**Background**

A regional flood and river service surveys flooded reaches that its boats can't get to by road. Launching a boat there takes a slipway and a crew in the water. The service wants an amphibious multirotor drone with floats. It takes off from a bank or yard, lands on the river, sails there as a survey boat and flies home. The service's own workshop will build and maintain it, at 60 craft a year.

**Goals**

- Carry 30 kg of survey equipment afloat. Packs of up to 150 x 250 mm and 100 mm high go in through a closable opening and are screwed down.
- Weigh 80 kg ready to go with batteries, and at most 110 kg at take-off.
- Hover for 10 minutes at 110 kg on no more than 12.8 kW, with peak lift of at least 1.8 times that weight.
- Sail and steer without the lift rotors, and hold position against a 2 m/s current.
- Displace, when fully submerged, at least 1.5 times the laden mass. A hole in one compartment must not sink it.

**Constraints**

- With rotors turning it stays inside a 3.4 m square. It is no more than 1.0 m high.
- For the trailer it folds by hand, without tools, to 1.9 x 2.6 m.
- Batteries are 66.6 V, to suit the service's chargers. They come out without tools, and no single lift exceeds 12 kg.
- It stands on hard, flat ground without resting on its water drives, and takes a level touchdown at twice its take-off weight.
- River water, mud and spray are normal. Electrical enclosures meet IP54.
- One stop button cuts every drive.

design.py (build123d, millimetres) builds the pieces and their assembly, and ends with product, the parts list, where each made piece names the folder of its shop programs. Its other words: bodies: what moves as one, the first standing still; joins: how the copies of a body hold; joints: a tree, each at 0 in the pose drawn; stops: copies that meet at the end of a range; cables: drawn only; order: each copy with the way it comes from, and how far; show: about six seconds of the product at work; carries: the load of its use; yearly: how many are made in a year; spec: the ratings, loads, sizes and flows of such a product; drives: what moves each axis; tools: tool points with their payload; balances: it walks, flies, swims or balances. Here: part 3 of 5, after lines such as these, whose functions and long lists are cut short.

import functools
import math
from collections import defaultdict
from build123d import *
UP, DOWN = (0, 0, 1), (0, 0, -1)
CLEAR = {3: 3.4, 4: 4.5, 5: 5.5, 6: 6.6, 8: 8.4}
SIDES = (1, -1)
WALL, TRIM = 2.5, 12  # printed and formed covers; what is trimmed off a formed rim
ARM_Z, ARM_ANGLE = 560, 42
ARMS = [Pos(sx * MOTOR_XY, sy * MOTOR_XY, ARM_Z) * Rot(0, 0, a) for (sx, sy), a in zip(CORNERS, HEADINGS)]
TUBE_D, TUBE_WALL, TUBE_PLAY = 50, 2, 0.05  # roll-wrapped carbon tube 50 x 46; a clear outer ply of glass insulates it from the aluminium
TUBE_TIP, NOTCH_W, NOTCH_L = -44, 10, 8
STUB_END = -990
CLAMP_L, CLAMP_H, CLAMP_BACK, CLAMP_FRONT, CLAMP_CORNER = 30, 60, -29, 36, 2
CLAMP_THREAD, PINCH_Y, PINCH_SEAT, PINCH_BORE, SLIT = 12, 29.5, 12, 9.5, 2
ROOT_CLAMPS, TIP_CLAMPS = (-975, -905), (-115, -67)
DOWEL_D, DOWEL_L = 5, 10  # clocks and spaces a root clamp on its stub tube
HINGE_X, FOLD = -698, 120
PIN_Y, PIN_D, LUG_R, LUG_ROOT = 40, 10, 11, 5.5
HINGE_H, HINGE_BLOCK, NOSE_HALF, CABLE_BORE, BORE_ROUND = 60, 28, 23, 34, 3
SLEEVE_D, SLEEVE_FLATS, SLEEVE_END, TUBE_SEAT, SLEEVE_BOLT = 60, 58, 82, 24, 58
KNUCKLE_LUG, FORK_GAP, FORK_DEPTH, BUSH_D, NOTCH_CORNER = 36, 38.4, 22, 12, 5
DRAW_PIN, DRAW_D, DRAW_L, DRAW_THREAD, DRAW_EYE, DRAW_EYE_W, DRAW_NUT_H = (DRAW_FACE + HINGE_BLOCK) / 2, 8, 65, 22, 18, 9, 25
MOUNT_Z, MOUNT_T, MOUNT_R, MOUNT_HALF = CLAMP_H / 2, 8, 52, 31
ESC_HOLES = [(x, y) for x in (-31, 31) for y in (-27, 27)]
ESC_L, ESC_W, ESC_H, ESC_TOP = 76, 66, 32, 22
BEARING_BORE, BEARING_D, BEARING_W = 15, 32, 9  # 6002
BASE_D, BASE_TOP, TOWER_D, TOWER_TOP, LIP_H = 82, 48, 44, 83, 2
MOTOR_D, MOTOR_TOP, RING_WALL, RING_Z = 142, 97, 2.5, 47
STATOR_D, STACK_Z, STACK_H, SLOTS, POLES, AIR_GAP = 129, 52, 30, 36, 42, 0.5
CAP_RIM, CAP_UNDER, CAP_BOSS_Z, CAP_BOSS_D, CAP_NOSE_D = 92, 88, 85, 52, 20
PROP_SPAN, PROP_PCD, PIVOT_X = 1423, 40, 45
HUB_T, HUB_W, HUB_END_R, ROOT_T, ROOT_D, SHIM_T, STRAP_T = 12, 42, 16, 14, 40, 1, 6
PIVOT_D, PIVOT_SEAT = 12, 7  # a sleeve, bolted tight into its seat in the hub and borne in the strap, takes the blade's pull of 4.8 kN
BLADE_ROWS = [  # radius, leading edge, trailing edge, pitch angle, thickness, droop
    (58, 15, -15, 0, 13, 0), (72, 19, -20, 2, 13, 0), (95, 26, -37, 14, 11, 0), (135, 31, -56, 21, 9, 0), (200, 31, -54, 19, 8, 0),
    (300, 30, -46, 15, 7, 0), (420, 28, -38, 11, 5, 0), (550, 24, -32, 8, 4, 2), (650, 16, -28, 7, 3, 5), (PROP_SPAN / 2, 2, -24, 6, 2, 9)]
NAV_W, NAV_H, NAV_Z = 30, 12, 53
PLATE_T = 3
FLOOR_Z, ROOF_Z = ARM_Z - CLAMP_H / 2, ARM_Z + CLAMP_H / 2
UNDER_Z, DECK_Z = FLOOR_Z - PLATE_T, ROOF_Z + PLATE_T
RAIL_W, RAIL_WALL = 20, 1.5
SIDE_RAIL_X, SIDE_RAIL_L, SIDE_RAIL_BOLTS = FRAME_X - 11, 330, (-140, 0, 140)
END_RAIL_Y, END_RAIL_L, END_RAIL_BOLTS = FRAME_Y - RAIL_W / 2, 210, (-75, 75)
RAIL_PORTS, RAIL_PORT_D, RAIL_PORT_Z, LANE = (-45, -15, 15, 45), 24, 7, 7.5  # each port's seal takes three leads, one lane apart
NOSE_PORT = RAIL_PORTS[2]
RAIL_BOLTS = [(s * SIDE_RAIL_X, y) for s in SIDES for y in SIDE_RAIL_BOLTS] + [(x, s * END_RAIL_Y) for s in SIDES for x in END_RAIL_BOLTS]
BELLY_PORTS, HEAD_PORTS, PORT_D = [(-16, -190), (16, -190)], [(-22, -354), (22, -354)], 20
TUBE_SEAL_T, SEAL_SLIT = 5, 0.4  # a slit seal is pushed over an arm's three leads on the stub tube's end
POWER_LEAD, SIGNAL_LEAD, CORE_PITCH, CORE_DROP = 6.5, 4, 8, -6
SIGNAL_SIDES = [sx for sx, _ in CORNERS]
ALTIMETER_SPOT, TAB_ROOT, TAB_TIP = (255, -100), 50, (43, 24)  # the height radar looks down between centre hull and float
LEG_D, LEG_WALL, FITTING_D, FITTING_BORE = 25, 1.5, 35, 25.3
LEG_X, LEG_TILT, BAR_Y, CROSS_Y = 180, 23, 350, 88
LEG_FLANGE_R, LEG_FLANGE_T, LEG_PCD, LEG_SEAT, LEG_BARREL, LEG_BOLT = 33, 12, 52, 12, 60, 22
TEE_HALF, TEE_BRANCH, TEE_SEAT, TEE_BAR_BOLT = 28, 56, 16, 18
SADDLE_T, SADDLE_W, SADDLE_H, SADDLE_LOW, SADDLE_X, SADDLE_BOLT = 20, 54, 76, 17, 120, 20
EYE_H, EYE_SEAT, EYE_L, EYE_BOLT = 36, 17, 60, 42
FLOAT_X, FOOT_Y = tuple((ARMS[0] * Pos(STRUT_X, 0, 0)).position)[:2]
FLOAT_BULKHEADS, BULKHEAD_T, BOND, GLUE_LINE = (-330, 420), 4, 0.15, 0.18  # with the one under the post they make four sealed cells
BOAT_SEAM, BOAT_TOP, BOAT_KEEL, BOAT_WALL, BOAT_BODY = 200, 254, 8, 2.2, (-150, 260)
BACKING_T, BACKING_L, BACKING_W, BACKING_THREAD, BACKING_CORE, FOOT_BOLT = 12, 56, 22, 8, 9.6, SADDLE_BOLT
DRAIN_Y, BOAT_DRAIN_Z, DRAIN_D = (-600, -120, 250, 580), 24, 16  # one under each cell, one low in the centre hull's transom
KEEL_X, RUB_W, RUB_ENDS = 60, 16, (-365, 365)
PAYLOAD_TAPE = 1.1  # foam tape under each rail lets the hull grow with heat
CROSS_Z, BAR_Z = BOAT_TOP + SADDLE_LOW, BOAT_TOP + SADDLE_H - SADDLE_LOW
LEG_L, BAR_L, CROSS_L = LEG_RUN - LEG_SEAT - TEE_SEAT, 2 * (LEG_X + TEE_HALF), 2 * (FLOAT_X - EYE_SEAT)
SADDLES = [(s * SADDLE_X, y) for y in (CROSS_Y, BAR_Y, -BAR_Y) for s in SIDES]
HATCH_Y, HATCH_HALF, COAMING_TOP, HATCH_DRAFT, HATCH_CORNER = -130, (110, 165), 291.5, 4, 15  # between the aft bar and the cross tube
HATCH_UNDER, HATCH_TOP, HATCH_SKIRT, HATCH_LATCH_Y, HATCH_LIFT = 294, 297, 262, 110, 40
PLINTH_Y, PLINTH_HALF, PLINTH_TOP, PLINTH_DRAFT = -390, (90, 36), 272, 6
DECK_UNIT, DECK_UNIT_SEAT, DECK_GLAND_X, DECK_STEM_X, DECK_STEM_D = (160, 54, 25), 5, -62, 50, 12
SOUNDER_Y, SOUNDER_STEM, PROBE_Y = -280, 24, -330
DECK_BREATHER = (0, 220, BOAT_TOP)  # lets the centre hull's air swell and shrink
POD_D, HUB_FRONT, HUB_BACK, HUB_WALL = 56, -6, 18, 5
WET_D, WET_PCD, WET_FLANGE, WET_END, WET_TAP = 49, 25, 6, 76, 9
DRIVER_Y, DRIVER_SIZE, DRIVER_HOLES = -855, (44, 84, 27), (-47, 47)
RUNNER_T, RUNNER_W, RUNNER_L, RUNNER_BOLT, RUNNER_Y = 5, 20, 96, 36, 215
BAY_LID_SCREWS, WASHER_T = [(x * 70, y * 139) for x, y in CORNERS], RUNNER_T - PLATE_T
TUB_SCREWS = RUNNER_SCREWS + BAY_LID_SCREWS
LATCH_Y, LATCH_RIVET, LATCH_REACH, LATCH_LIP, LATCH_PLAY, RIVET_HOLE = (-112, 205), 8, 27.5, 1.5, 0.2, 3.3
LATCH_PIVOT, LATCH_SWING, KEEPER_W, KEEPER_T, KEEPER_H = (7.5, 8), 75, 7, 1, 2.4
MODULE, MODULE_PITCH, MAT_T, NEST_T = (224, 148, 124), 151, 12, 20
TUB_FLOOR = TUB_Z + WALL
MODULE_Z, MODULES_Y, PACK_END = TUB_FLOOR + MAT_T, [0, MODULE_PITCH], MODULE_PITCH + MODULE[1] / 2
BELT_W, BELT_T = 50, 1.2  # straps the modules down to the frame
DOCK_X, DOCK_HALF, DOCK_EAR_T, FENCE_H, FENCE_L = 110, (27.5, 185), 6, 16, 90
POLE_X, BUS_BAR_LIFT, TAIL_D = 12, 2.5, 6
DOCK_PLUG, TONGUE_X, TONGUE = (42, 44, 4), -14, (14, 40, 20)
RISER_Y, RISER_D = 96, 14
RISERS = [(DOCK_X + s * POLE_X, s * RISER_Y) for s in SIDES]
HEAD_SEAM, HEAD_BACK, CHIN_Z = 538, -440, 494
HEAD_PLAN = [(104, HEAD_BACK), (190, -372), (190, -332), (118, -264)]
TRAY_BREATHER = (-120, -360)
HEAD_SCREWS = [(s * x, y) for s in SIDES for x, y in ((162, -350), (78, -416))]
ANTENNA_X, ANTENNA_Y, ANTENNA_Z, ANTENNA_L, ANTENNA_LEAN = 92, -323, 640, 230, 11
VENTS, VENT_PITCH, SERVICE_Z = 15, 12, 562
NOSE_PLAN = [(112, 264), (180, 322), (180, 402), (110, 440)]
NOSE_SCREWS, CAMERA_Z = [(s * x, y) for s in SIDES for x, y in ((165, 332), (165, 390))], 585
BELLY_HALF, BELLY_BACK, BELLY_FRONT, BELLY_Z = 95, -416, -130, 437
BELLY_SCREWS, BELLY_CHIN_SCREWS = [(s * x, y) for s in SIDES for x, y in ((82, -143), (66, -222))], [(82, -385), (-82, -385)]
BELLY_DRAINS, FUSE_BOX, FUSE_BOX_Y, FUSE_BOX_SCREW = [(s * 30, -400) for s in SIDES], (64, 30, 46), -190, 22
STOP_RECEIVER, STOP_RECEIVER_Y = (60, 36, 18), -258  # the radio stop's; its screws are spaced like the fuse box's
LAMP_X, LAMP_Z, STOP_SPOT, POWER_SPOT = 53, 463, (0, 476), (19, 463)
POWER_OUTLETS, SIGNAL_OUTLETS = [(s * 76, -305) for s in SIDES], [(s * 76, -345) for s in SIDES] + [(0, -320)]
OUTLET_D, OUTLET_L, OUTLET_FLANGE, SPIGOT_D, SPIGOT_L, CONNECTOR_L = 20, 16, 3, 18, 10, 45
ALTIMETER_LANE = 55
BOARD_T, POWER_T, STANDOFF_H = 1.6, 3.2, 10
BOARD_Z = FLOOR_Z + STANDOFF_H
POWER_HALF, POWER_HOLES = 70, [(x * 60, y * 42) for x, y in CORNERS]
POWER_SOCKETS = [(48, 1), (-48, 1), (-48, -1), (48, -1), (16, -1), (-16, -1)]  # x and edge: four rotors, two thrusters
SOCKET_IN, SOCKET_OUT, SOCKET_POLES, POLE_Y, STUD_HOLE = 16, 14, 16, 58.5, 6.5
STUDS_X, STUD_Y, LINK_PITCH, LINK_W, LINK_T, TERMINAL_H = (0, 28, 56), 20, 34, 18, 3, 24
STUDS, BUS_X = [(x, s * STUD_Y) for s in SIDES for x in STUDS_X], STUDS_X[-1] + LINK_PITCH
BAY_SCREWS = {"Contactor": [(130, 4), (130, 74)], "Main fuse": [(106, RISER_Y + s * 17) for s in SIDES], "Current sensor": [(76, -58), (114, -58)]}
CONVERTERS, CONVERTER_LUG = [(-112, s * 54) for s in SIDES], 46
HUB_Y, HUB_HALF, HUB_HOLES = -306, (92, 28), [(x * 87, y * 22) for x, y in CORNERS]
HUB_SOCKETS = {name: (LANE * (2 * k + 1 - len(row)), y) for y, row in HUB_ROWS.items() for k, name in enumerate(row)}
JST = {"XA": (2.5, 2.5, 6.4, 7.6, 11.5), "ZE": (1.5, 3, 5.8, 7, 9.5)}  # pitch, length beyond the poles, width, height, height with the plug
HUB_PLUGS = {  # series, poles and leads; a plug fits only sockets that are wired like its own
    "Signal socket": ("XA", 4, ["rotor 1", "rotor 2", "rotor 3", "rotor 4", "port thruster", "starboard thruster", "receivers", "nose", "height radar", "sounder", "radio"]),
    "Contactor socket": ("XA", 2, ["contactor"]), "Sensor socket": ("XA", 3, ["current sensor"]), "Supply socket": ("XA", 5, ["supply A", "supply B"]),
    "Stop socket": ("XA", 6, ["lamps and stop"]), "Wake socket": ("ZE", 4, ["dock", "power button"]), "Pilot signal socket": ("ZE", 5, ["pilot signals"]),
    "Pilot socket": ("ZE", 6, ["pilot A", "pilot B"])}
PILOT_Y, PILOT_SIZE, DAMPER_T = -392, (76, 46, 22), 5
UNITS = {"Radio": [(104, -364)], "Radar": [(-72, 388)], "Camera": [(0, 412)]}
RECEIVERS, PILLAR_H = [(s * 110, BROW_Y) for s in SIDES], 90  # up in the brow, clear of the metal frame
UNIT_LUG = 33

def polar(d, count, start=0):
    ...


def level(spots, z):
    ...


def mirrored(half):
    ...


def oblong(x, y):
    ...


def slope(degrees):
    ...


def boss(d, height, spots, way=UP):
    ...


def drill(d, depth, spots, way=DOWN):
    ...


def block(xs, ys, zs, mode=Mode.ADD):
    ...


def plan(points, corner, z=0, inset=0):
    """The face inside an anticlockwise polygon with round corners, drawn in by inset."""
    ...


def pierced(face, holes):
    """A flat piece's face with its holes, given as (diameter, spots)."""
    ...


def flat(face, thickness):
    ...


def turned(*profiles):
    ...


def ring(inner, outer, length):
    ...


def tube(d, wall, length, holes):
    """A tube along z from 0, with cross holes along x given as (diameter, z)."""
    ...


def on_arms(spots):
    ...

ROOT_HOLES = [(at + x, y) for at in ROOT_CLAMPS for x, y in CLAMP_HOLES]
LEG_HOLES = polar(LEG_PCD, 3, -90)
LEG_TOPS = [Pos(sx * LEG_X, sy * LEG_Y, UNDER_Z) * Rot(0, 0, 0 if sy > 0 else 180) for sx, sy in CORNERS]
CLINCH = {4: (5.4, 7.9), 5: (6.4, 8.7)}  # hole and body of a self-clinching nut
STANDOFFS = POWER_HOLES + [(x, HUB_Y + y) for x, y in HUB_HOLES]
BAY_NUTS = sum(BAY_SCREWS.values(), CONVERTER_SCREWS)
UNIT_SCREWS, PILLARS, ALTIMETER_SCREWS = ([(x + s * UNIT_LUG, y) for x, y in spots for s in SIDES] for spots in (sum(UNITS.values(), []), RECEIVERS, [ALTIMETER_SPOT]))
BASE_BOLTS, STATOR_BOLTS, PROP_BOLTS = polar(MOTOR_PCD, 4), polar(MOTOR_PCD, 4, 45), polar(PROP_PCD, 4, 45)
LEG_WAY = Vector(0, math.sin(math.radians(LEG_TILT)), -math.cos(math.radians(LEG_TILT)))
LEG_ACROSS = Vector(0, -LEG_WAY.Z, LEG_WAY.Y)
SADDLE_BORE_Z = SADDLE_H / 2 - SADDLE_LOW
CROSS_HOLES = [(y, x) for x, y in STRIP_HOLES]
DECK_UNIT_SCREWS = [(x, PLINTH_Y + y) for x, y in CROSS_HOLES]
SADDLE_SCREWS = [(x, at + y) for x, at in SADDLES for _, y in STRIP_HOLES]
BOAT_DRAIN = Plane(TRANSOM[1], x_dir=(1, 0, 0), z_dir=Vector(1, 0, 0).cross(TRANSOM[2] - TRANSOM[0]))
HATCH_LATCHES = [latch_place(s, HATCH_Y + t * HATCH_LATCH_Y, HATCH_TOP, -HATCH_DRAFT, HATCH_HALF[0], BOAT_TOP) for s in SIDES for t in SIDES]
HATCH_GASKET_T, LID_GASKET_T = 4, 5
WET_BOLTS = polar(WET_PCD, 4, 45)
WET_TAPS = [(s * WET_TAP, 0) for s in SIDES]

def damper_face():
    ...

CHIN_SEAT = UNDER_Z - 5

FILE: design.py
def make_belly_box():
    corners = [(BELLY_HALF, BELLY_BACK), (BELLY_HALF, BELLY_FRONT)]
    step = HEAD_PLAN[-1][1] + 1
    with BuildPart() as part:
        for inset, mode in ((0, Mode.ADD), (WALL, Mode.SUBTRACT)):
            extrude(plan(mirrored(corners), 10, BELLY_Z + inset, inset), amount=UNDER_Z - BELLY_Z - inset, dir=UP, mode=mode)
        chamfer(part.edges().group_by(Axis.Z)[0], 1.5)
        block((-BELLY_HALF, BELLY_HALF), (BELLY_BACK, step), (CHIN_Z, UNDER_Z), Mode.SUBTRACT)
        for spots, top in ((BELLY_SCREWS, UNDER_Z), (BELLY_CHIN_SCREWS, CHIN_Z)):
            boss(13, top - BELLY_Z - 1, level(spots, top), DOWN)
            drill(CLEAR[4], 10, level(spots, top))
            drill(8.5, top - BELLY_Z, level(spots, top - 5))
        for d, spots in ((OUTLET_D + 0.2, POWER_OUTLETS + SIGNAL_OUTLETS), (4, BELLY_DRAINS), (CLEAR[3], [(s * FUSE_BOX_SCREW, y) for s in SIDES for y in (FUSE_BOX_Y, STOP_RECEIVER_Y)])):
            drill(d, 5, level(spots, BELLY_Z), UP)
        drill(22.2, 5, [(s * LAMP_X, BELLY_BACK, LAMP_Z) for s in SIDES], (0, 1, 0))
        drill(12.2, 5, [(x, BELLY_BACK, z) for x, z in (STOP_SPOT, POWER_SPOT)], (0, 1, 0))
        block((ALTIMETER_LANE - 3, ALTIMETER_LANE + 3), (BELLY_FRONT - 5, BELLY_FRONT), (UNDER_Z - 7, UNDER_Z), Mode.SUBTRACT)
    return part.part


# ======== Boards
def make_power_board():
    pins = [(x + s * SOCKET_POLES / 2, edge * POLE_Y) for x, edge in POWER_SOCKETS for s in SIDES]
    return flat(pierced(plan(oblong(POWER_HALF, POWER_HALF), 4), [(3.2, POWER_HOLES), (STUD_HOLE, pins + STUDS)]), POWER_T)


def make_hub_board():
    return flat(pierced(plan(oblong(*HUB_HALF), 4), [(3.2, HUB_HOLES)]), BOARD_T)


# ======== Bought parts
HEADS = {"Cap": {3: (5.5, 3, 2.5), 4: (7, 4, 3), 5: (8.5, 5, 4), 6: (10, 6, 5), 8: (13, 8, 6)}, "Button": {3: (5.7, 1.65, 2), 4: (7.6, 2.2, 2.5), 5: (9.5, 2.75, 3), 6: (10.5, 3.3, 4)}}  # across, high, key


def hexagon(flats, z, height, mode=Mode.ADD):
    extrude(Face(Wire.make_polygon(level(polar(flats / math.cos(math.pi / 6), 6), z))), amount=height, dir=UP, mode=mode)


def make_screw(kind, d, length):
    across, high, key = HEADS[kind][d]
    crown = [(across / 2, 0.9 * high), (0.45 * across, high)] if kind == "Cap" else [(across / 2, 0.15 * high), (0.4 * across, 0.6 * high), (0.26 * across, high)]
    with BuildPart() as part:
        add(turned([(0, -length), (d / 2 - 0.5, -length), (d / 2, 0.5 - length), (d / 2, 0), (across / 2, 0), *crown, (0, high)]))
        hexagon(key, 0.45 * high, high, Mode.SUBTRACT)
    return part.part


def make_nut(d, flats, height, collar=0):
    with BuildPart() as part:
        hexagon(flats, 0, height)
        if collar:
            boss(0.9 * flats, collar, [(0, 0, height)])
        drill(d, height + collar, [(0, 0, 0)], UP)
    return part.part


def make_insert(d, length):
    return turned([(d / 2, 0), (d / 2 + 0.5, 0), (d / 2 + 0.5, -length), (d / 2, -length)])


def make_clinch_nut(d):
    shank, body = CLINCH[d]
    return turned([(d / 2, -0.9), (shank / 2, -0.9), (shank / 2, 0), (body / 2, 0), (body / 2, 2), (d / 2, 2)])


def make_standoff(flats, height):
    with BuildPart() as part:
        hexagon(flats, 0, height)
        drill(3, height, [(0, 0, height)])
    return part.part


def make_grooved_pin(d, length):
    """The raised edges of the taper grooves in its upper half are drawn as a band."""
    r, band = d / 2, d / 2 + 0.015
    return turned([(0, 0), (r - 0.5, 0), (r, 0.5), (r, length / 2), (band, 0.7 * length), (band, length - 0.5), (r - 0.5, length), (0, length)])


LATCH_PAD = 3
RIVET_GRIP = LATCH_PAD + LATCH_PLAY / 2 + WALL

def make_rivet():
    return turned([(1, 1.3), (2.2, 1.05), (3.35, 0.45), (3.35, 0), (1.6, 0), (1.6, -RIVET_GRIP), (2.3, -RIVET_GRIP - 1.3), (1.7, -RIVET_GRIP - 3.2),
                   (0, -RIVET_GRIP - 3.2), (0, -RIVET_GRIP), (1, -RIVET_GRIP)])


def make_grommet(cable_way, panel):
    bore, neck, rim = cable_way / 2, PORT_D / 2, 12
    return turned([(bore, 2), (rim, 2), (rim, 0), (neck, 0), (neck, -panel), (neck + 0.7, -panel), (neck - 0.5, -panel - 2.5), (bore, -panel - 2.5)])


def make_port_seal(leads):
    """Drawn with its slits shut."""
    r = RAIL_PORT_D / 2
    with BuildPart() as part:
        add(turned([(0, 2), (r + 2, 2), (r + 2, 0), (r + 1, 0), (r + 1, -4), (r - 1, -7), (0, -7)]))
        if leads:
            drill(SIGNAL_LEAD, 9, [(k * LANE, 0, 2) for k in (-1, 0, 1)])
    return part.part


def make_outlet():
    r = OUTLET_D / 2
    return turned([(0, -OUTLET_L), (r, -OUTLET_L), (r, 0), (13, 0), (13, OUTLET_FLANGE), (SPIGOT_D / 2, OUTLET_FLANGE), (SPIGOT_D / 2, OUTLET_FLANGE + SPIGOT_L),
                   (0, OUTLET_FLANGE + SPIGOT_L)])


def make_connector():
    """Coupling ring and body as one."""
    return turned([(0, SPIGOT_L), (SPIGOT_D / 2, SPIGOT_L), (SPIGOT_D / 2, 0.5), (13, 0.5), (13, 15), (10.5, 16), (10.5, 34), (7, CONNECTOR_L), (0, CONNECTOR_L)])


def make_gland():
    with BuildPart() as part:
        add(turned([(0, -8), (8, -8), (8, 6), (10.5, 7), (10.5, 19), (7.5, 24), (0, 24)]))
        hexagon(19, 0, 4)
        drill(10, 32, [(0, 0, 24)])
    return part.part


def make_arm_tube():
    length = TUBE_TIP - HINGE_X - TUBE_SEAT
    with BuildPart() as part:
        add(tube(TUBE_D - TUBE_PLAY, TUBE_WALL, length, [(CLEAR[5], SLEEVE_BOLT - TUBE_SEAT)]))
        extrude(Plane.YZ * Pos(0, length) * plan(oblong(NOTCH_W / 2 + 0.05, NOTCH_L), 2), amount=-TUBE_D, mode=Mode.SUBTRACT)
    return part.part


def make_stub_tube():
    holes = [(CLEAR[5], SLEEVE_BOLT - TUBE_SEAT)] + [(DOWEL_D + 0.05, HINGE_X - TUBE_SEAT - x) for x in ROOT_CLAMPS]
    return tube(TUBE_D - TUBE_PLAY, TUBE_WALL, HINGE_X - TUBE_SEAT - STUB_END, holes)


def make_swing_bolt():
    r = DRAW_D / 2
    with BuildPart() as part:
        add(turned([(0, 0), (r, 0), (r, DRAW_L - 0.6), (r - 0.6, DRAW_L), (0, DRAW_L)]))
        boss(DRAW_EYE, DRAW_EYE_W, [(-DRAW_EYE_W / 2, 0, 0)], (1, 0, 0))
        drill(DRAW_D + 0.05, DRAW_EYE_W, [(-DRAW_EYE_W / 2, 0, 0)], (1, 0, 0))
    return part.part


def make_star_nut():
    with BuildPart() as part:
        with BuildSketch(Plane.XY.offset(DRAW_NUT_H)):
            Circle(20)
            with PolarLocations(22, 7):
                Circle(6, mode=Mode.SUBTRACT)
        extrude(amount=-13)
        boss(DRAW_EYE, DRAW_NUT_H, [(0, 0, 0)])
        drill(DRAW_D, DRAW_NUT_H, [(0, 0, 0)], UP)
    return part.part


def make_hinge_pin():
    with BuildPart() as part:
        add(turned([(0, -13), (3.3, -13), (4, -12.3), (4, -2.8), (3.1, -2.8), (3.1, 0), (4.7, 0), (4.99, 0.3), (4.99, HINGE_H), (8, HINGE_H), (8, HINGE_H + 6.4),
                    (7.4, HINGE_H + 7), (0, HINGE_H + 7)]))
        hexagon(5, HINGE_H + 3, 4, Mode.SUBTRACT)
    return part.part


def make_bush():
    return turned([(PIN_D / 2 + 0.01, 1), (9, 1), (9, 0), (BUSH_D / 2, 0), (BUSH_D / 2, -10.4), (BUSH_D / 2 - 0.2, -11), (PIN_D / 2 + 0.01, -11)])


def make_ball_lock_pin(d, grip):
    """Drawn with its balls sunk."""
    r, tip = d / 2 - 0.03, -grip - 0.8 * d
    return turned([(0, tip), (r - 1, tip), (r, tip + 1), (r, 0), (0.8 * d, 0), (0.8 * d, 3), (0.6 * d, 4), (0.6 * d, 9), (1.1 * d, 11), (1.1 * d, 15),
                   (0.4 * d, 15), (0.4 * d, 18), (0, 18)])


def make_tube_key():
    """The raised edges of its grooves are drawn as a band."""
    r = NOTCH_W / 2
    return turned([(0, 0), (r - 0.5, 0), (r, 0.5), (r, 10), (r + 0.03, 11), (r + 0.03, 15.5), (r - 0.5, 16), (0, 16)])


def make_bearing_inner():
    return ring(BEARING_BORE, 20.4, BEARING_W)


def make_bearing_outer():
    r = BEARING_D / 2
    return turned([(10.5, 0), (r - 0.3, 0), (r, 0.3), (r, BEARING_W - 0.3), (r - 0.3, BEARING_W), (10.5, BEARING_W)])


def make_stator():
    top, carrier = STACK_Z + STACK_H, BASE_D / 2 + 1
    with BuildPart() as part:
        add(turned([(TOWER_D / 2 + 0.02, BASE_TOP), (carrier, BASE_TOP), (carrier, STACK_Z), (carrier + 5, STACK_Z), (carrier + 5, top), (carrier - 3, top),
                    (carrier - 3, STACK_Z), (TOWER_D / 2 + 0.02, STACK_Z)]))
        with BuildSketch(Plane.XY.offset(STACK_Z)):
            with PolarLocations(STATOR_D / 2 - 10, SLOTS):
                Rectangle(19.2, 8)
        extrude(amount=STACK_H)
        with BuildSketch(Plane.XY.offset(STACK_Z - 4)):  # the coils
            with PolarLocations(STATOR_D / 2 - 9, SLOTS):
                Rectangle(13, 8)
        extrude(amount=STACK_H + 8)
        drill(CLEAR[5], STACK_Z - BASE_TOP, level(STATOR_BOLTS, STACK_Z))
    return part.part


def make_magnet_ring():
    inner, face = MOTOR_D / 2 - RING_WALL, STATOR_D / 2 + AIR_GAP
    with BuildPart() as part:
        add(turned([(inner, RING_Z), (MOTOR_D / 2, RING_Z), (MOTOR_D / 2, CAP_RIM), (inner, CAP_RIM)]))
        with BuildSketch(Plane.XY.offset(STACK_Z)):
            with PolarLocations((face + inner + 0.5) / 2, POLES):
                Rectangle(inner + 0.5 - face, 8)
        extrude(amount=STACK_H)
    return part.part


def make_rotor_controller():
    under = ESC_TOP - ESC_H
    with BuildPart() as part:
        extrude(plan(oblong(ESC_L / 2, ESC_W / 2), 5, under), amount=ESC_H, dir=UP)
        boss(8, MOUNT_Z - ESC_TOP, level(ESC_HOLES, ESC_TOP))
        for k in range(-3, 4):  # cooling fins
            block((7 * k - 1, 7 * k + 1), (-ESC_W / 2, ESC_W / 2), (under - 14, under))
        drill(CLEAR[4], MOUNT_Z - under, level(ESC_HOLES, MOUNT_Z))
    return part.part


def make_navigation_lamp():
    with BuildPart() as part:
        extrude(Plane.YZ * plan(oblong(NAV_W / 2 + 3, NAV_H / 2 + 3), 5), amount=-4)
        extrude(Plane.YZ * plan(oblong(NAV_W / 2, NAV_H / 2), 2, 0, 0.15), amount=10)
    return part.part


def make_blade(hand):
    """From its pivot along +x; hand 1 leads with +y."""
    sections = []
    for k, (r, lead, trail, angle, thick, droop) in enumerate(BLADE_ROWS):
        skins, foil = [], min(k / 3, 1)
        for side in SIDES:
            points = []
            for t in (math.radians(30 * n) for n in range(7)):
                along = (1 - math.cos(t)) / 2
                y = lead + (trail - lead) * along
                z = side * thick / 2 * math.sin(t) * (1 + foil * (0.3 - 0.9 * along)) + foil * 0.12 * (lead - trail) * along * (1 - along)
                points.append(Vector(r - PIVOT_X, hand * y, z + y * slope(angle) - droop))
            skins.append(Edge.make_spline(points, parameters=list(range(7))))
        sections.append(Wire(skins))
    with BuildPart() as part:
        add(Solid.make_loft(sections))
        boss(ROOT_D, ROOT_T, [(0, 0, -ROOT_T / 2)])
        drill(PIVOT_D + 0.1, ROOT_T, [(0, 0, ROOT_T / 2)])
    return part.part


def make_thruster_stator():
    with BuildPart() as part:
        add(turned([(3, 0), (22, 0), (22, WET_FLANGE), (9, WET_FLANGE), (9, WET_FLANGE + 2), (19.5, WET_FLANGE + 2), (19.5, WET_END - HUB_BACK - 8),
                    (3, WET_END - HUB_BACK - 8)]))
        drill(3, 5.5, level(WET_BOLTS, 0), UP)
    return part.part


def make_thruster_rotor():
    end = WET_END - HUB_BACK
    with BuildPart() as part:
        add(turned([(0, 1), (2.98, 1), (2.98, end - 7.8), (20, end - 7.8), (20, WET_FLANGE + 1), (WET_D / 2, WET_FLANGE + 1), (WET_D / 2, end), (0, end)]))
        drill(3, 6, level(WET_TAPS, end))
    return part.part


def potted(size, lugs, d, lug_t=3):
    """A sealed unit that stands on z = 0, on a foot with two screw holes."""
    with BuildPart() as part:
        extrude(plan(oblong(size[0] / 2, size[1] / 2), 4), amount=size[2], dir=UP)
        chamfer(part.edges().group_by(Axis.Z)[-1], 1.5)
        foot(lugs, d, lug_t)
    return part.part


def strip(a, b, width):
    way = (Vector(b) - Vector(a)).normalized()
    return Pos((Vector(a) + Vector(b)) / 2) * Rot(0, 0, math.degrees(math.atan2(way.Y, way.X))) * plan(oblong((math.dist(a, b) + width) / 2, width / 2), width / 2 - 1)


def foot(lugs, d, lug_t=3):
    extrude(strip(*lugs, 2.5 * d + 2), amount=lug_t, dir=UP)
    drill(CLEAR[d], lug_t, level(lugs, 0), UP)


UNIT_LUGS = [(-UNIT_LUG, 0), (UNIT_LUG, 0)]
RADIO, RADAR, CAMERA, CONVERTER, RECEIVER = (54, 44, 20), (54, 22, 60), (40, 26, 70), (56, 80, 28), (52, 22)
BAY_FOOT = 4


def make_thruster_controller():
    return potted(DRIVER_SIZE, [(0, y) for y in DRIVER_HOLES], 3)


def make_radio():
    return potted(RADIO, UNIT_LUGS, 3)


def make_height_radar():
    return potted(RADIO, UNIT_LUGS, 3)


def make_deck_unit():
    """The sounder's cable comes up through its stem."""
    with BuildPart() as part:
        extrude(plan(oblong(DECK_UNIT[0] / 2, DECK_UNIT[1] / 2), 7), amount=DECK_UNIT[2], dir=UP)
        chamfer(part.edges().group_by(Axis.Z)[-1], 1.5)
        boss(DECK_STEM_D, 10, [(DECK_STEM_X, 0, 0)], DOWN)
        drill(CLEAR[5], DECK_UNIT_SEAT, level(CROSS_HOLES, 0), UP)
        drill(10.5, DECK_UNIT[2], level(CROSS_HOLES, DECK_UNIT_SEAT), UP)
        drill(16, 10, [(DECK_GLAND_X, -DECK_UNIT[1] / 2, DECK_UNIT[2] / 2)], (0, 1, 0))
    return part.part


def make_radar():
    return potted(RADAR, UNIT_LUGS, 3)


def make_converter():
    return potted(CONVERTER, [(0, s * CONVERTER_LUG) for s in SIDES], 4, BAY_FOOT)


def make_camera():
    with BuildPart() as part:
        add(potted(CAMERA, UNIT_LUGS, 3))
        boss(18, 23, [(0, 0, CAMERA_Z - FLOOR_Z)], (0, 1, 0))
    return part.part


def make_satellite_receiver():
    r, high = RECEIVER[0] / 2, RECEIVER[1]
    with BuildPart() as part:
        add(turned([(0, 0), (r, 0), (r, high - 6), (r - 8, high), (0, high)]))
        foot(UNIT_LUGS, 3)
    return part.part


def make_flight_controller():
    with BuildPart() as part:
        extrude(damper_face(), amount=PILOT_SIZE[2], dir=UP)
        chamfer(part.edges().group_by(Axis.Z)[-1], 2)
    return part.part


TERMINALS = {"Contactor": [(BUS_X, STUD_Y), (BUS_X, RISER_Y - LINK_PITCH)], "Main fuse": [(BUS_X, RISER_Y), RISERS[0]], "Current sensor": [(BUS_X, -STUD_Y), RISERS[1]]}
TERMINAL_THREAD = 10
CONTACTOR = ((BUS_X + 12, 146), (12, 66), (0, 52))


def bus_unit(name):
    """Drawn in the frame's x and y, with an M6 thread in each terminal."""
    with BuildPart() as part:
        extrude(strip(*TERMINALS[name], 20), amount=TERMINAL_H, dir=UP)
        if name == "Contactor":
            block(*CONTACTOR)
            block((BUS_X, CONTACTOR[0][0]), CONTACTOR[1], (0, TERMINAL_H - 2))
        foot(BAY_SCREWS[name], 4, BAY_FOOT)
        drill(6, TERMINAL_THREAD, level(TERMINALS[name], TERMINAL_H))
    return part.part


STUD_H = TERMINAL_H - STANDOFF_H - POWER_T
SOCKET_W, SOCKET_H, PLUG_L = 31, 15, 20


def make_board_terminal():
    with BuildPart() as part:
        block((-8, 8), (-8, 8), (0, STUD_H))
        drill(6, TERMINAL_THREAD, [(0, 0, STUD_H)])
    return part.part


def plug_face(inset):
    half = SOCKET_W / 2
    return Plane.XZ * plan([(-half, 0), (half, 0), (half, SOCKET_H - 5), (half - 5, SOCKET_H), (-half, SOCKET_H)], 4, 0, inset)


def make_power_socket():
    """The mouth is toward +y; one corner is cut as the key."""
    with BuildPart() as part:
        extrude(Pos(0, SOCKET_OUT) * plug_face(0), amount=SOCKET_OUT + SOCKET_IN)
        extrude(Pos(0, SOCKET_OUT) * plug_face(1), amount=10, mode=Mode.SUBTRACT)
    return part.part


def make_power_plug():
    with BuildPart() as part:
        extrude(plug_face(0), amount=-PLUG_L)
        extrude(plug_face(0.99), amount=9.5)
    return part.part


def make_signal_socket(piece):
    """Drawn with its plug in it."""
    series, poles, _ = HUB_PLUGS[piece]
    pitch, beyond, width, height, mated = JST[series]
    x, y = (poles * pitch + beyond) / 2, width / 2
    with BuildPart() as part:
        block((-x, x), (-y, y), (0, height))
        block((1 - x, x - 1), (1 - y, y - 1), (height, mated))
    return part.part


def tongue_face(grow=0):
    return Pos(TONGUE_X, 0) * plan(oblong(TONGUE[0] / 2, TONGUE[1] / 2), 3, 0, -grow)


def make_dock_plug():
    """z is 0 on the dock's roof."""
    with BuildPart() as part:
        extrude(tongue_face(), amount=TONGUE[2], dir=UP)
        chamfer(part.edges().group_by(Axis.Z)[-1], 2.5)
        extrude(plan(oblong(DOCK_PLUG[0] / 2, DOCK_PLUG[1] / 2), 3), amount=DOCK_PLUG[2], dir=DOWN)
        boss(TAIL_D, MAT_T - BUS_BAR_LIFT, [(s * POLE_X, 0, 0) for s in SIDES], DOWN)
    return part.part


def make_battery_module():
    """Its socket is underneath; it has a grip at each end, and its charging socket and gauge button on top."""
    length, width, height = MODULE
    with BuildPart() as part:
        extrude(plan(oblong(length / 2, width / 2), 6), amount=height, dir=UP)
        chamfer(part.edges().group_by(Axis.Z)[-1], 3)
        extrude(Pos(DOCK_X, 0) * tongue_face(0.2), amount=TONGUE[2] + 1, dir=UP, mode=Mode.SUBTRACT)
        for side in SIDES:
            block((side * (length / 2 - 14), side * length / 2), (-40, 40), (height - 32, height - 10), Mode.SUBTRACT)
        extrude(Pos(70, 0) * plan(oblong(8, 22), 4, height), amount=10, dir=DOWN, mode=Mode.SUBTRACT)
        drill(14, 1.5, [(-70, 0, height)])
    return part.part


BRIDGE_Z = TUB_FLOOR + WASHER_T
BUCKLE, BUCKLE_Z = (60, 9, 32), 684


def make_battery_strap():
    """Over the modules, with a sewn eye round each bridge."""
    end, low, top = PACK_END + 0.1, BRIDGE_Z - 0.1, MODULE_Z + MODULE[2]
    eye, across = (RUNNER_Y - RUNNER_W / 2 - 0.1, end), (-BELT_W / 2, BELT_W / 2)
    with BuildPart() as part:
        block(across, (-end - BELT_T, end + BELT_T), (low - BELT_T, top + BELT_T))
        block(across, (-end, end), (TUB_FLOOR, top), Mode.SUBTRACT)
        for side in SIDES:
            for grow, mode in ((BELT_T, Mode.ADD), (0, Mode.SUBTRACT)):
                block(across, (side * (eye[0] - grow), side * (eye[1] + grow)), (low - grow, low + RUNNER_T + 0.2 + grow), mode)
        extrude(Plane.XZ.offset(end) * Pos(0, BUCKLE_Z) * plan(oblong(BUCKLE[0] / 2, BUCKLE[2] / 2), 4), amount=BUCKLE[1], dir=(0, -1, 0))
    return part.part


LATCH_HALF, LATCH_LUG, LATCH_EYE, LATCH_PIN = 13, 4, 3.5, 2.5


def make_latch():
    y, z = LATCH_PIVOT
    with BuildPart() as part:
        block((-LATCH_HALF, LATCH_HALF), (-6, y), (0, LATCH_PAD))
        with BuildSketch(Plane.YZ):
            Polygon((y - LATCH_EYE, 0), (y, 0), (y, z), (y - LATCH_EYE, z), align=None)
            with Locations(LATCH_PIVOT):
                Circle(LATCH_EYE)
        extrude(amount=LATCH_LUG, both=True)
        boss(LATCH_PIN, 2 * LATCH_HALF, [(-LATCH_HALF, y, z)], (1, 0, 0))
        drill(RIVET_HOLE, LATCH_PAD, [(s * LATCH_RIVET, 0, LATCH_PAD) for s in SIDES])
    return part.part


def make_latch_hook():
    """Lever and hook as one."""
    (y, z), reach = LATCH_PIVOT, LATCH_REACH + KEEPER_T
    under, (inner, outer) = reach + 2, (s * LATCH_LIP - WALL for s in (-1, 1))
    with BuildPart() as part:
        with BuildSketch(Plane.YZ):
            Polygon((y, 6.5), (under, 6.5), (under, outer), (reach, outer), (reach, inner), (under + 3, inner), (under + 3, 9), (under, z + LATCH_EYE),
                    (y, z + LATCH_EYE), align=None)
            with Locations((reach, -WALL)):
                Circle(LATCH_LIP)
            with Locations(LATCH_PIVOT):
                Circle(LATCH_EYE)
                Circle(LATCH_PIN / 2 + 0.05, mode=Mode.SUBTRACT)
        extrude(amount=LATCH_HALF, both=True)
        block((-LATCH_LUG - 0.1, LATCH_LUG + 0.1), (0, y + LATCH_EYE + 0.5), (0, 2 * z), Mode.SUBTRACT)
    return part.part


def make_antenna():
    lean = Vector(math.sin(math.radians(ANTENNA_LEAN)), 0, math.cos(math.radians(ANTENNA_LEAN)))
    with BuildPart() as part:
        add(turned([(0, -9), (3.175, -9), (3.175, 0), (7, 0), (7, 12), (6, 16), (0, 16)]))
        add(Plane((0, 0, 10), z_dir=lean) * turned([(0, 0), (5, 0), (4.5, ANTENNA_L - 12), (3, ANTENNA_L - 10), (0, ANTENNA_L - 10)]))
    return part.part


def make_panel_unit(thread, length, head, high):
    """A lamp, button or sounder with a threaded barrel behind its head."""
    return turned([(0, -length), (thread / 2, -length), (thread / 2, 0), (head / 2, 0), (head / 2, high / 2), (0.35 * head, high), (0, high)])


def make_drain_plug():
    """Bonded socket and screw plug as one."""
    with BuildPart() as part:
        add(make_panel_unit(DRAIN_D - 0.1, 10, 26, 2.5))
        block((-7, 7), (-1, 1), (1, 3), Mode.SUBTRACT)
    return part.part


def make_service_port():
    with BuildPart() as part:
        extrude(plan(oblong(16, 8.5), 3), amount=2, dir=UP)
        block((-12.9, 12.9), (-5.9, 5.9), (-10, 0))
    return part.part


def make_tube_plug():
    r = LEG_D / 2
    return turned([(0, 3), (r - 2, 3), (r, 1.5), (r, 0), (r - LEG_WALL + 0.02, 0), (r - LEG_WALL + 0.02, -10), (r - LEG_WALL - 1, -12), (r - 4, -12), (r - 4, 0), (0, 0)])


def make_rail_plug():
    with BuildPart() as part:
        extrude(plan(oblong(CLAMP_H / 2 - 0.1, RAIL_W / 2), 1), amount=2, dir=UP)
        extrude(plan(oblong(CLAMP_H / 2, RAIL_W / 2), 3, 0, RAIL_WALL - 0.02), amount=12, dir=DOWN)
    return part.part


FUSE_BOX_TAPS = [(s * FUSE_BOX_SCREW, 0) for s in SIDES]


def make_fuse_box():
    with BuildPart() as part:
        extrude(plan(oblong(FUSE_BOX[0] / 2, FUSE_BOX[1] / 2), 4), amount=FUSE_BOX[2], dir=UP)
        drill(3, 6, level(FUSE_BOX_TAPS, 0), UP)
    return part.part


def make_stop_receiver():
    with BuildPart() as part:
        extrude(plan(oblong(STOP_RECEIVER[0] / 2, STOP_RECEIVER[1] / 2), 4), amount=STOP_RECEIVER[2], dir=UP)
        drill(3, 6, level(FUSE_BOX_TAPS, 0), UP)
    return part.part


def make_cable_sleeve():
    return ring(6.2, 10, 8)


def make_leak_probe():
    return flat(plan(oblong(10, 15), 3), 8)


def make_camera_window():
    return turned([(0, 0), (13, 0), (13, 1.5), (0, 1.5)])


def make_strap(d, width):
    """Round a tube and the two cables on its +x side."""
    r, small, away = d / 2, 9, d / 2 + 2
    lean = math.acos((r - small) / away)
    with BuildPart() as part:
        for grow, mode in ((1.2, Mode.ADD), (0, Mode.SUBTRACT)):
            x, y = math.cos(lean), math.sin(lean)
            with BuildSketch():
                with BuildLine():
                    big = ThreePointArc(((r + grow) * x, (r + grow) * y), (-r - grow, 0), ((r + grow) * x, -(r + grow) * y))
                    end = ThreePointArc((away + (small + grow) * x, -(small + grow) * y), (away + small + grow, 0), (away + (small + grow) * x, (small + grow) * y))
                    Line(big @ 1, end @ 0)
                    Line(end @ 1, big @ 0)
                make_face()
            extrude(amount=width / 2, both=True, mode=mode)
    return part.part


# ======== Where each copy lies, what it moves with, and in which order it is put in
# Those through the frame's plates and the hulls' skins have sealant under their heads
PLACES, BODIES, JOINS, JOINTS, DRIVES = defaultdict(list), defaultdict(list, frame=[]), [], [], []
FLIP = Rot(180, 0, 0)


def numbers(vector):
    return [round(v, 4) for v in vector]


def facing(spot, way):
    return Location(Plane(spot, z_dir=way))


def upright(spots, z):
    return [Pos(x, y, z) for x, y in spots]


def hanging(spots, z):
    return [Pos(x, y, z) * FLIP for x, y in spots]


class Bench:
    """A sub-assembly. Places and ways are given in its own frame; without a way, a piece comes along its own z."""

    def __init__(self, name, body, at=Location()):
        self.name, self.body, self.at, self.steps = name, body, at, []

    def way(self, way, at=Location()):
        place = self.at * at
        return numbers((place * Pos(way)).position - place.position)

    def point(self, *spot):
        return numbers((self.at * Pos(*spot)).position)

    def note(self, piece, at, body=None):
        PLACES[piece].append(self.at * at)
        BODIES[body or self.body].append(name := f"{piece}-{len(PLACES[piece])}")
        return name

    def put(self, piece, *places, way=None, travel=100, body=None, to=None, by="glue", **words):
        names, steps = [self.note(piece, at, body) for at in places], defaultdict(list)
        for name, at in zip(names, places):
            steps[tuple(self.way(way) if way else self.way(UP, at))].append(name)
        self.steps += [{"put": copies, **(words or {"from": list(way), "travel": travel})} for way, copies in steps.items()]
        JOINS.extend([name, other, by] for name in names for other in ([to] if isinstance(to, str) else to or []))
        return names[0] if len(names) == 1 else names

    def pair(self, fixed, moving, at, body, way=UP, travel=100):
        """The two parts of a bought unit go in together."""
        names = [self.note(fixed, at), self.note(moving, at, body)]
        self.steps.append({"put": names, "from": self.way(way), "travel": travel})
        return names

    def aside(self, name, body=None, at=Location()):
        return Bench(f"{self.name} {name}", body or self.body, self.at * at)

    def take(self, other, way=UP, travel=150):
        self.steps += [{"group": other.name, "steps": other.steps}, {"put": ["@" + other.name], "from": self.way(way), "travel": travel}]

    def bolt(self, screw, spot, way, grip):
        """A bolt whose head is toward way, and its lock nut."""
        way = Vector(way)
        self.put(screw, facing(Vector(spot) + way * (grip / 2), way))
        self.put("Lock nut M5", facing(Vector(spot) - way * (grip / 2), -way), travel=20)

    def panel(self, piece, nut, at, wall):
        name = self.put(piece, at, travel=60)
        self.put(nut, at * Pos(0, 0, -wall) * FLIP, travel=40)
        return name

    def latches(self, places, wall, lid, lift, top):
        """The latches of a lid. With them open it is lifted off its rim; the hatch is then taken out sideways, between the legs."""
        names = [f"{lid} latch {k}" for k in range(1, len(places) + 1)]
        for name, at in zip(names, places):
            unit = self.pair("Latch", "Latch hook", at, name, (math.copysign(1, at.position.X), 0, 0.7), 40)  # slanting down over the keeper
            self.put("Rivet", *(at * Pos(s * LATCH_RIVET, 0, LATCH_PAD) for s in SIDES), travel=30, to=wall, by="stake")
            JOINTS.append({"name": name, "type": "hinge", "on": "frame", "moves": name, "at": numbers((at * Pos(0, *LATCH_PIVOT)).position),
                           "axis": self.way(OUT, at), "range": [0, LATCH_SWING], "holds_by": unit})
        JOINTS.append({"name": lid, "type": "slide", "on": "frame", "moves": lid, "at": top, "axis": UP, "range": [0, lift], "comes_out": True,
                       "holds_by": "hand", "after": dict.fromkeys(names, LATCH_SWING)})


craft = Bench("craft", "frame")
ALONG = Location(Plane((0, 0, 0), x_dir=DOWN, z_dir=(1, 0, 0)))  # lays a tube along x, its cross holes upright
OUT, IN = (1, 0, 0), (-1, 0, 0)


def clamp_on(bench, tube_copy, stations, way):
    for x in stations:
        clamp = bench.put("Tube clamp", Pos(x, 0, 0), way=way, travel=200, to=tube_copy, by="clamp")
        if x in ROOT_CLAMPS:
            bench.put("Dowel", Pos(x, 0, CLAMP_H / 2 - DOWEL_L), travel=20, to=clamp, by="press")
    bench.put("Cap screw M5x25", *upright([(x, PINCH_Y) for x in stations], PINCH_SEAT))


def across(y):
    """Stands a bulkhead on a station."""
    return Pos(0, y + BULKHEAD_T / 2, 0) * Rot(90, 0, 0)


POWER_EDGES = [Pos(x, side * POWER_HALF, POWER_T) * Rot(0, 0, 90 - 90 * side) for x, side in POWER_SOCKETS]


def rail_port(x):
    return Location(Plane((x, -RAIL_W / 2, RAIL_PORT_Z), x_dir=OUT, z_dir=(0, -1, 0)))


def build_frame():
    plate = craft.put("Bottom plate", Pos(0, 0, UNDER_Z))
    craft.put("Clinch nut M4", *upright(BELLY_SCREWS, FLOOR_Z), *hanging(BAY_NUTS, UNDER_Z), travel=20, to=plate, by="press")
    craft.put("Grommet", *upright(BELLY_PORTS, FLOOR_Z), travel=20)
    craft.put("Port seal", *upright(HEAD_PORTS, FLOOR_Z), travel=20, to=plate, by="press")
    craft.put("Breather", *hanging([TRAY_BREATHER], UNDER_Z), travel=20, to=plate)
    for k, top in enumerate(LEG_TOPS, 1):
        socket = craft.aside(f"leg socket {k}", at=top)
        socket.put("Insert M5", *upright(LEG_HOLES, 0), to=socket.put("Leg socket", Location()), by="press")
        craft.take(socket, DOWN)
        craft.put("Button screw M5x12", *(top * at for at in upright(LEG_HOLES, PLATE_T)))
    for k, arm in enumerate(ARMS, 1):
        root = craft.aside(f"root {k}", at=arm)
        inward = Pos(HINGE_X, 0, 0) * Rot(0, 0, 180)
        fork = root.put("Fork", inward)
        stub = root.put("Stub tube", inward * Pos(TUBE_SEAT, 0, 0) * ALONG, to=fork)
        root.bolt("Cap screw M5x65", (HINGE_X - SLEEVE_BOLT, 0, 0), UP, SLEEVE_FLATS)
        clamp_on(root, stub, ROOT_CLAMPS[1:], IN)
        root.put("Corner wall", Location() if k % 2 else FLIP, way=IN, to=stub)  # bedded in sealant on rails and plates too
        clamp_on(root, stub, ROOT_CLAMPS[:1], IN)
        craft.take(root)
    craft.put("Button screw M5x12", *hanging(on_arms(ROOT_HOLES), UNDER_Z))
    craft.put("Standoff", *upright(STANDOFFS, FLOOR_Z))
    craft.put("Button screw M3x6", *hanging(STANDOFFS, UNDER_Z))

    power = craft.aside("power board", at=Pos(0, 0, BOARD_Z))
    board = power.put("Power board", Location())
    power.put("Board terminal", *upright(STUDS, POWER_T), to=board, by="solder")
    power.put("Power socket", *POWER_EDGES, to=board, by="solder")
    craft.take(power)
    hub = craft.aside("hub board", at=Pos(0, HUB_Y, BOARD_Z))
    board = hub.put("Hub board", Location())
    for piece, (_, _, leads) in HUB_PLUGS.items():
        hub.put(piece, *upright([HUB_SOCKETS[lead] for lead in leads], BOARD_T), to=board, by="solder")
    craft.take(hub)
    craft.put("Button screw M3x8", *upright(POWER_HOLES, BOARD_Z + POWER_T))
    craft.put("Button screw M3x6", *upright(STANDOFFS[len(POWER_HOLES):], BOARD_Z + BOARD_T))
    for name in TERMINALS:
        craft.put(name, Pos(0, 0, FLOOR_Z))
    craft.put("Converter", *upright(CONVERTERS, FLOOR_Z))
    craft.put("Cap screw M4x10", *upright(BAY_NUTS, FLOOR_Z + BAY_FOOT))
    bus = FLOOR_Z + TERMINAL_H
    craft.put("Board link", *upright([(0, s * STUD_Y) for s in SIDES], bus))
    craft.put("Copper link", Pos(*TERMINALS["Contactor"][1], bus) * Rot(0, 0, 90))
    terminals = STUDS + [spot for spots in TERMINALS.values() for spot in spots if spot not in RISERS]
    craft.put("Spring washer", *upright(terminals, bus + LINK_T))
    craft.put("Cap screw M6x12", *upright(terminals, bus + LINK_T + 1.6))
    for name, spots in UNITS.items():
        craft.put(name, *upright(spots, FLOOR_Z))
    craft.put("Button screw M3x6", *upright(UNIT_SCREWS, FLOOR_Z + 3))
    craft.put("Height radar", *hanging([ALTIMETER_SPOT], UNDER_Z))
    craft.put("Button screw M3x6", *hanging(ALTIMETER_SCREWS, UNDER_Z - 3))
    craft.put("Pillar", *upright(PILLARS, FLOOR_Z))
    craft.put("Satellite receiver", *upright(RECEIVERS, FLOOR_Z + PILLAR_H))
    craft.put("Button screw M3x8", *hanging(PILLARS, UNDER_Z), *upright(PILLARS, FLOOR_Z + PILLAR_H + 3))
    craft.put("Flight controller", Pos(0, PILOT_Y, FLOOR_Z + DAMPER_T), to=craft.put("Damper pad", Pos(0, PILOT_Y, FLOOR_Z), to=plate))

    rails = craft.put("Side rail", *(Pos(s * SIDE_RAIL_X, 0, ARM_Z) * Rot(0, 0, 90) for s in SIDES), to=plate)  # the rails are bedded in sealant
    for name, turn in (("front", 0), ("rear", 180)):
        end = craft.aside(f"{name} rail", at=Rot(0, 0, turn) * Pos(0, END_RAIL_Y, ARM_Z))
        rails.append(box := end.put("End rail", Location(), to=plate))
        end.put("Rail plug", *(Rot(0, 0, a) * Pos(END_RAIL_L / 2, 0, 0) * ALONG for a in (0, 180)), travel=30, to=box, by="press")
        end.put("Cover gasket", Pos(0, RAIL_W / 2, -CLAMP_H / 2) * Location(Plane((0, 0, 0), x_dir=IN, z_dir=(0, 1, 0))), travel=30, to=box)
        for x in RAIL_PORTS:
            end.put("Port seal" if name == "rear" or x == NOSE_PORT else "Port plug", rail_port(x), travel=20, to=box, by="press")
        craft.take(end)
    craft.put("Tray gasket", Pos(0, 0, FLOOR_Z), to=plate)
    return rails


def close_frame(rails):
    """With the arms' leads drawn in: their plugs, their seals and the top plate."""
    for k, at in enumerate(POWER_EDGES, 1):
        craft.put("Power plug", Pos(0, 0, BOARD_Z) * at * Pos(0, SOCKET_OUT, 0), way=tuple(at.y_axis.direction), travel=15, to=f"Power socket-{k}",
                  by="press")  # plugged in
    for k, (arm, side) in enumerate(zip(ARMS, SIGNAL_SIDES), 1):
        at = arm * Pos(STUB_END - TUBE_SEAL_T / 2, 0, 0) * Rot(0, 0, 90 - 90 * side) * Location(Plane.YZ.offset(-TUBE_SEAL_T / 2))
        craft.put("Tube seal", at, way=UP, to=f"Stub tube-{k}")
    roof = craft.aside("top plate")
    roof.put("Clinch nut M5", *hanging(TUB_SCREWS, ROOF_Z), to=roof.put("Top plate", Pos(0, 0, ROOF_Z), to=rails), by="press")
    craft.take(roof)
    craft.put("Button screw M5x12", *upright(on_arms(ROOT_HOLES), DECK_Z))
    craft.put("Cap screw M5x75", *upright(RAIL_BOLTS, DECK_Z))
    craft.put("Lock nut M5", *hanging(RAIL_BOLTS, UNDER_Z), travel=20)

def build_covers():
    head = craft.aside("rear cover")
    cover = head.put("Rear cover", Location())
    head.put("Insert M4", *hanging(HEAD_SCREWS, FLOOR_Z), to=cover, by="press")
    for side in SIDES:
        head.panel("Antenna", "Antenna nut", Pos(side * ANTENNA_X, ANTENNA_Y, ANTENNA_Z) * Rot(0, 0, -90 - 45 * side), WALL)
    head.put("Service port", Pos(0, HEAD_BACK, SERVICE_Z) * Rot(90, 0, 0), to=cover)
    craft.take(head)
    chin = craft.aside("chin")
    chin.put("Insert M4", *hanging(BELLY_CHIN_SCREWS, CHIN_Z), to=chin.put("Chin", Location()), by="press")
    craft.take(chin, DOWN)
    craft.put("Cap screw M4x16", *hanging(HEAD_SCREWS, CHIN_SEAT))
    nose = craft.aside("front cover")
    cover = nose.put("Front cover", Location())
    nose.put("Insert M4", *hanging(NOSE_SCREWS, FLOOR_Z), to=cover, by="press")
    nose.put("Camera window", Pos(UNITS["Camera"][0][0], NOSE_PLAN[-1][1], CAMERA_Z) * Rot(-90, 0, 0), to=cover)
    craft.take(nose)
    craft.put("Cap screw M4x12", *hanging(NOSE_SCREWS, UNDER_Z))
    belly = craft.aside("belly box")
    belly.put("Belly box", Location())
    belly.put("Fuse box", Pos(0, FUSE_BOX_Y, BELLY_Z + WALL))
    belly.put("Stop receiver", Pos(0, STOP_RECEIVER_Y, BELLY_Z + WALL))
    belly.put("Button screw M3x6", *hanging([(x, y) for y in (FUSE_BOX_Y, STOP_RECEIVER_Y) for x, _ in FUSE_BOX_TAPS], BELLY_Z))
    outlets = {"Power": hanging(POWER_OUTLETS, BELLY_Z), "Signal": hanging(SIGNAL_OUTLETS, BELLY_Z)}
    for kind, places in outlets.items():
        for at in places:
            belly.panel(f"{kind} outlet", "Outlet nut", at, WALL)
    for side in SIDES:
        belly.panel("Status lamp", "Lamp nut", Pos(side * LAMP_X, BELLY_BACK, LAMP_Z) * Rot(90, 0, 0), WALL)
    for name, (x, z) in (("Stop button", STOP_SPOT), ("Power button", POWER_SPOT)):
        belly.panel(name, "Button nut", Pos(x, BELLY_BACK, z) * Rot(90, 0, 0), WALL)
    craft.take(belly, DOWN)
    craft.put("Cap screw M4x10", *hanging(BELLY_SCREWS, UNDER_Z - 5))
    craft.put("Cap screw M4x12", *hanging(BELLY_CHIN_SCREWS, CHIN_Z - 5))
    for kind, places in outlets.items():
        craft.put(f"{kind} connector", *(at * Pos(0, 0, OUTLET_FLANGE) for at in places), travel=30)


DECK_UNIT_Z = PLINTH_TOP + BOND
DECK_GLAND = (DECK_GLAND_X, PLINTH_Y - DECK_UNIT[1] / 2, DECK_UNIT_Z + DECK_UNIT[2] / 2)


def build_centre_hull():
    for k, top in enumerate((LEG_TOPS[0], LEG_TOPS[2]), 1):
        legs = craft.aside(f"legs {k}", at=Pos(0, 0, BAR_Z) * Rot(0, 0, 180 * (k - 1)) * Pos(0, BAR_Y, 0))
        lean = Rot(LEG_TILT, 0, 0)
        bar = legs.put("Cross bar", lean * Pos(-BAR_L / 2, 0, 0) * Location(Plane((0, 0, 0), x_dir=(0, 1, 0), z_dir=OUT)))
        for side in SIDES:
            legs.put("Saddle", Pos(side * SADDLE_X, 0, -SADDLE_BORE_Z), way=(side, 0, 0), travel=120, to=bar, by="clamp")
            tee = lean * Pos(side * LEG_X, 0, 0) * Rot(0, 0, 90 - 90 * side)
            legs.put("Leg tee", tee, way=(side, 0, 0))
            legs.put("Tube plug", tee * Pos(TEE_HALF, 0, 0) * ALONG, to=bar, by="press")
            legs.put("Leg", tee * Pos(0, 0, TEE_SEAT) * Rot(0, 0, 90))
            for spot in ((-TEE_BAR_BOLT, 0, 0), (0, 0, TEE_SEAT + LEG_BOLT)):
                legs.bolt("Cap screw M5x45", (tee * Pos(spot)).position, LEG_ACROSS, FITTING_D)
        craft.take(legs, legs.way(LEG_WAY))
    for top in LEG_TOPS:
        craft.bolt("Cap screw M5x45", (top * Pos(LEG_WAY * (LEG_SEAT + LEG_BOLT))).position, -Vector(craft.way(LEG_ACROSS, top)), FITTING_D)

    boat = craft.aside("centre hull")
    hull = boat.put("Centre hull", Location())
    JOINS.append([boat.panel("Sounder", "Sounder nut", Pos(0, SOUNDER_Y, BOAT_KEEL) * FLIP, BOAT_WALL), hull, "glue"])  # bedded in sealant
    floor = BOAT_KEEL + BOAT_WALL
    boat.put("Leak probe", Pos(0, PROBE_Y, floor), to=hull)
    boat.put("Drain plug", Location(BOAT_DRAIN), travel=30, to=hull)
    boat.put("Rubbing strip", *upright([(s * KEEL_X, 0) for s in SIDES], 0), way=DOWN, to=hull)
    beds = upright([(s * KEEL_X, 0) for s in SIDES], floor + BOND / 2)
    tapes = boat.put("Rail tape", *beds, travel=250, to=hull)
    rails = [boat.put("Payload rail", at * Pos(0, 0, PAYLOAD_TAPE + BACKING_T) * Rot(0, 180, 0), way=UP, travel=250, to=tape) for at, tape in zip(beds, tapes)]
    # The rails are bonded into the middle bulkhead's notches; the aft one holds them down and lets them slide
    stations = [("Centre bulkhead", CROSS_Y, rails), ("Centre fore bulkhead", BAR_Y, []), ("Centre aft bulkhead", -BAR_Y, [])]
    bulkheads = {y: boat.put(piece, across(y), way=UP, travel=250, to=[hull, *under]) for piece, y, under in stations}
    joint = boat.put("Centre joint strip", Location(), to=hull, in_place="wound")
    top = boat.aside("deck")
    deck = top.put("Centre deck", Location(), to=[hull, joint, *bulkheads.values()])
    for x, y in SADDLES:
        top.put("Backing strip", *hanging([(x, y)], BOAT_TOP - BOAT_WALL - BOND / 2), to=[deck, bulkheads[y]])
    top.put("Backing strip", Pos(0, PLINTH_Y, PLINTH_TOP - BOAT_WALL - BOND / 2) * Rot(0, 0, 90) * FLIP, to=deck)
    top.put("Deck unit", Pos(0, PLINTH_Y, DECK_UNIT_Z), to=deck)  # bedded in sealant
    top.put("Button screw M5x14", *upright(DECK_UNIT_SCREWS, DECK_UNIT_Z + DECK_UNIT_SEAT))
    top.put("Gland", Pos(*DECK_GLAND) * Rot(90, 0, 0), travel=30)
    top.put("Breather", Pos(*DECK_BREATHER) * Pos(0, 0, BOND / 2), travel=20, to=deck)
    boat.take(top)
    hatch = boat.aside("hatch", "hatch")
    lid = hatch.put("Hatch lid", Location())
    hatch.put("Hatch gasket", Pos(0, 0, HATCH_UNDER - HATCH_GASKET_T), way=DOWN, to=lid)
    boat.take(hatch)
    boat.latches(HATCH_LATCHES, deck, "hatch", HATCH_LIFT, (0, HATCH_Y, HATCH_TOP))
    cross = boat.aside("cross tube", at=Pos(0, CROSS_Y, CROSS_Z))
    pipe = cross.put("Cross tube", Pos(-CROSS_L / 2, 0, 0) * Location(Plane((0, 0, 0), x_dir=(0, 1, 0), z_dir=OUT)))
    for side in SIDES:
        cross.put("Saddle", Pos(side * SADDLE_X, 0, SADDLE_BORE_Z) * FLIP, way=(side, 0, 0), travel=650, to=pipe, by="clamp")
        cross.put("Tube eye", Pos(side * FLOAT_X, 0, 0) * Rot(0, 0, 90 - 90 * side), way=(side, 0, 0))
        cross.bolt("Cap screw M5x45", (side * (FLOAT_X - EYE_BOLT), 0, 0), (0, -1, 0), FITTING_D)
    boat.take(cross)
    bolts = upright(SADDLE_SCREWS, BOAT_TOP + SADDLE_H)
    boat.put("Cap screw M5x85", *bolts[:4])
    craft.take(boat, DOWN)
    craft.put("Cap screw M5x85", *bolts[4:])
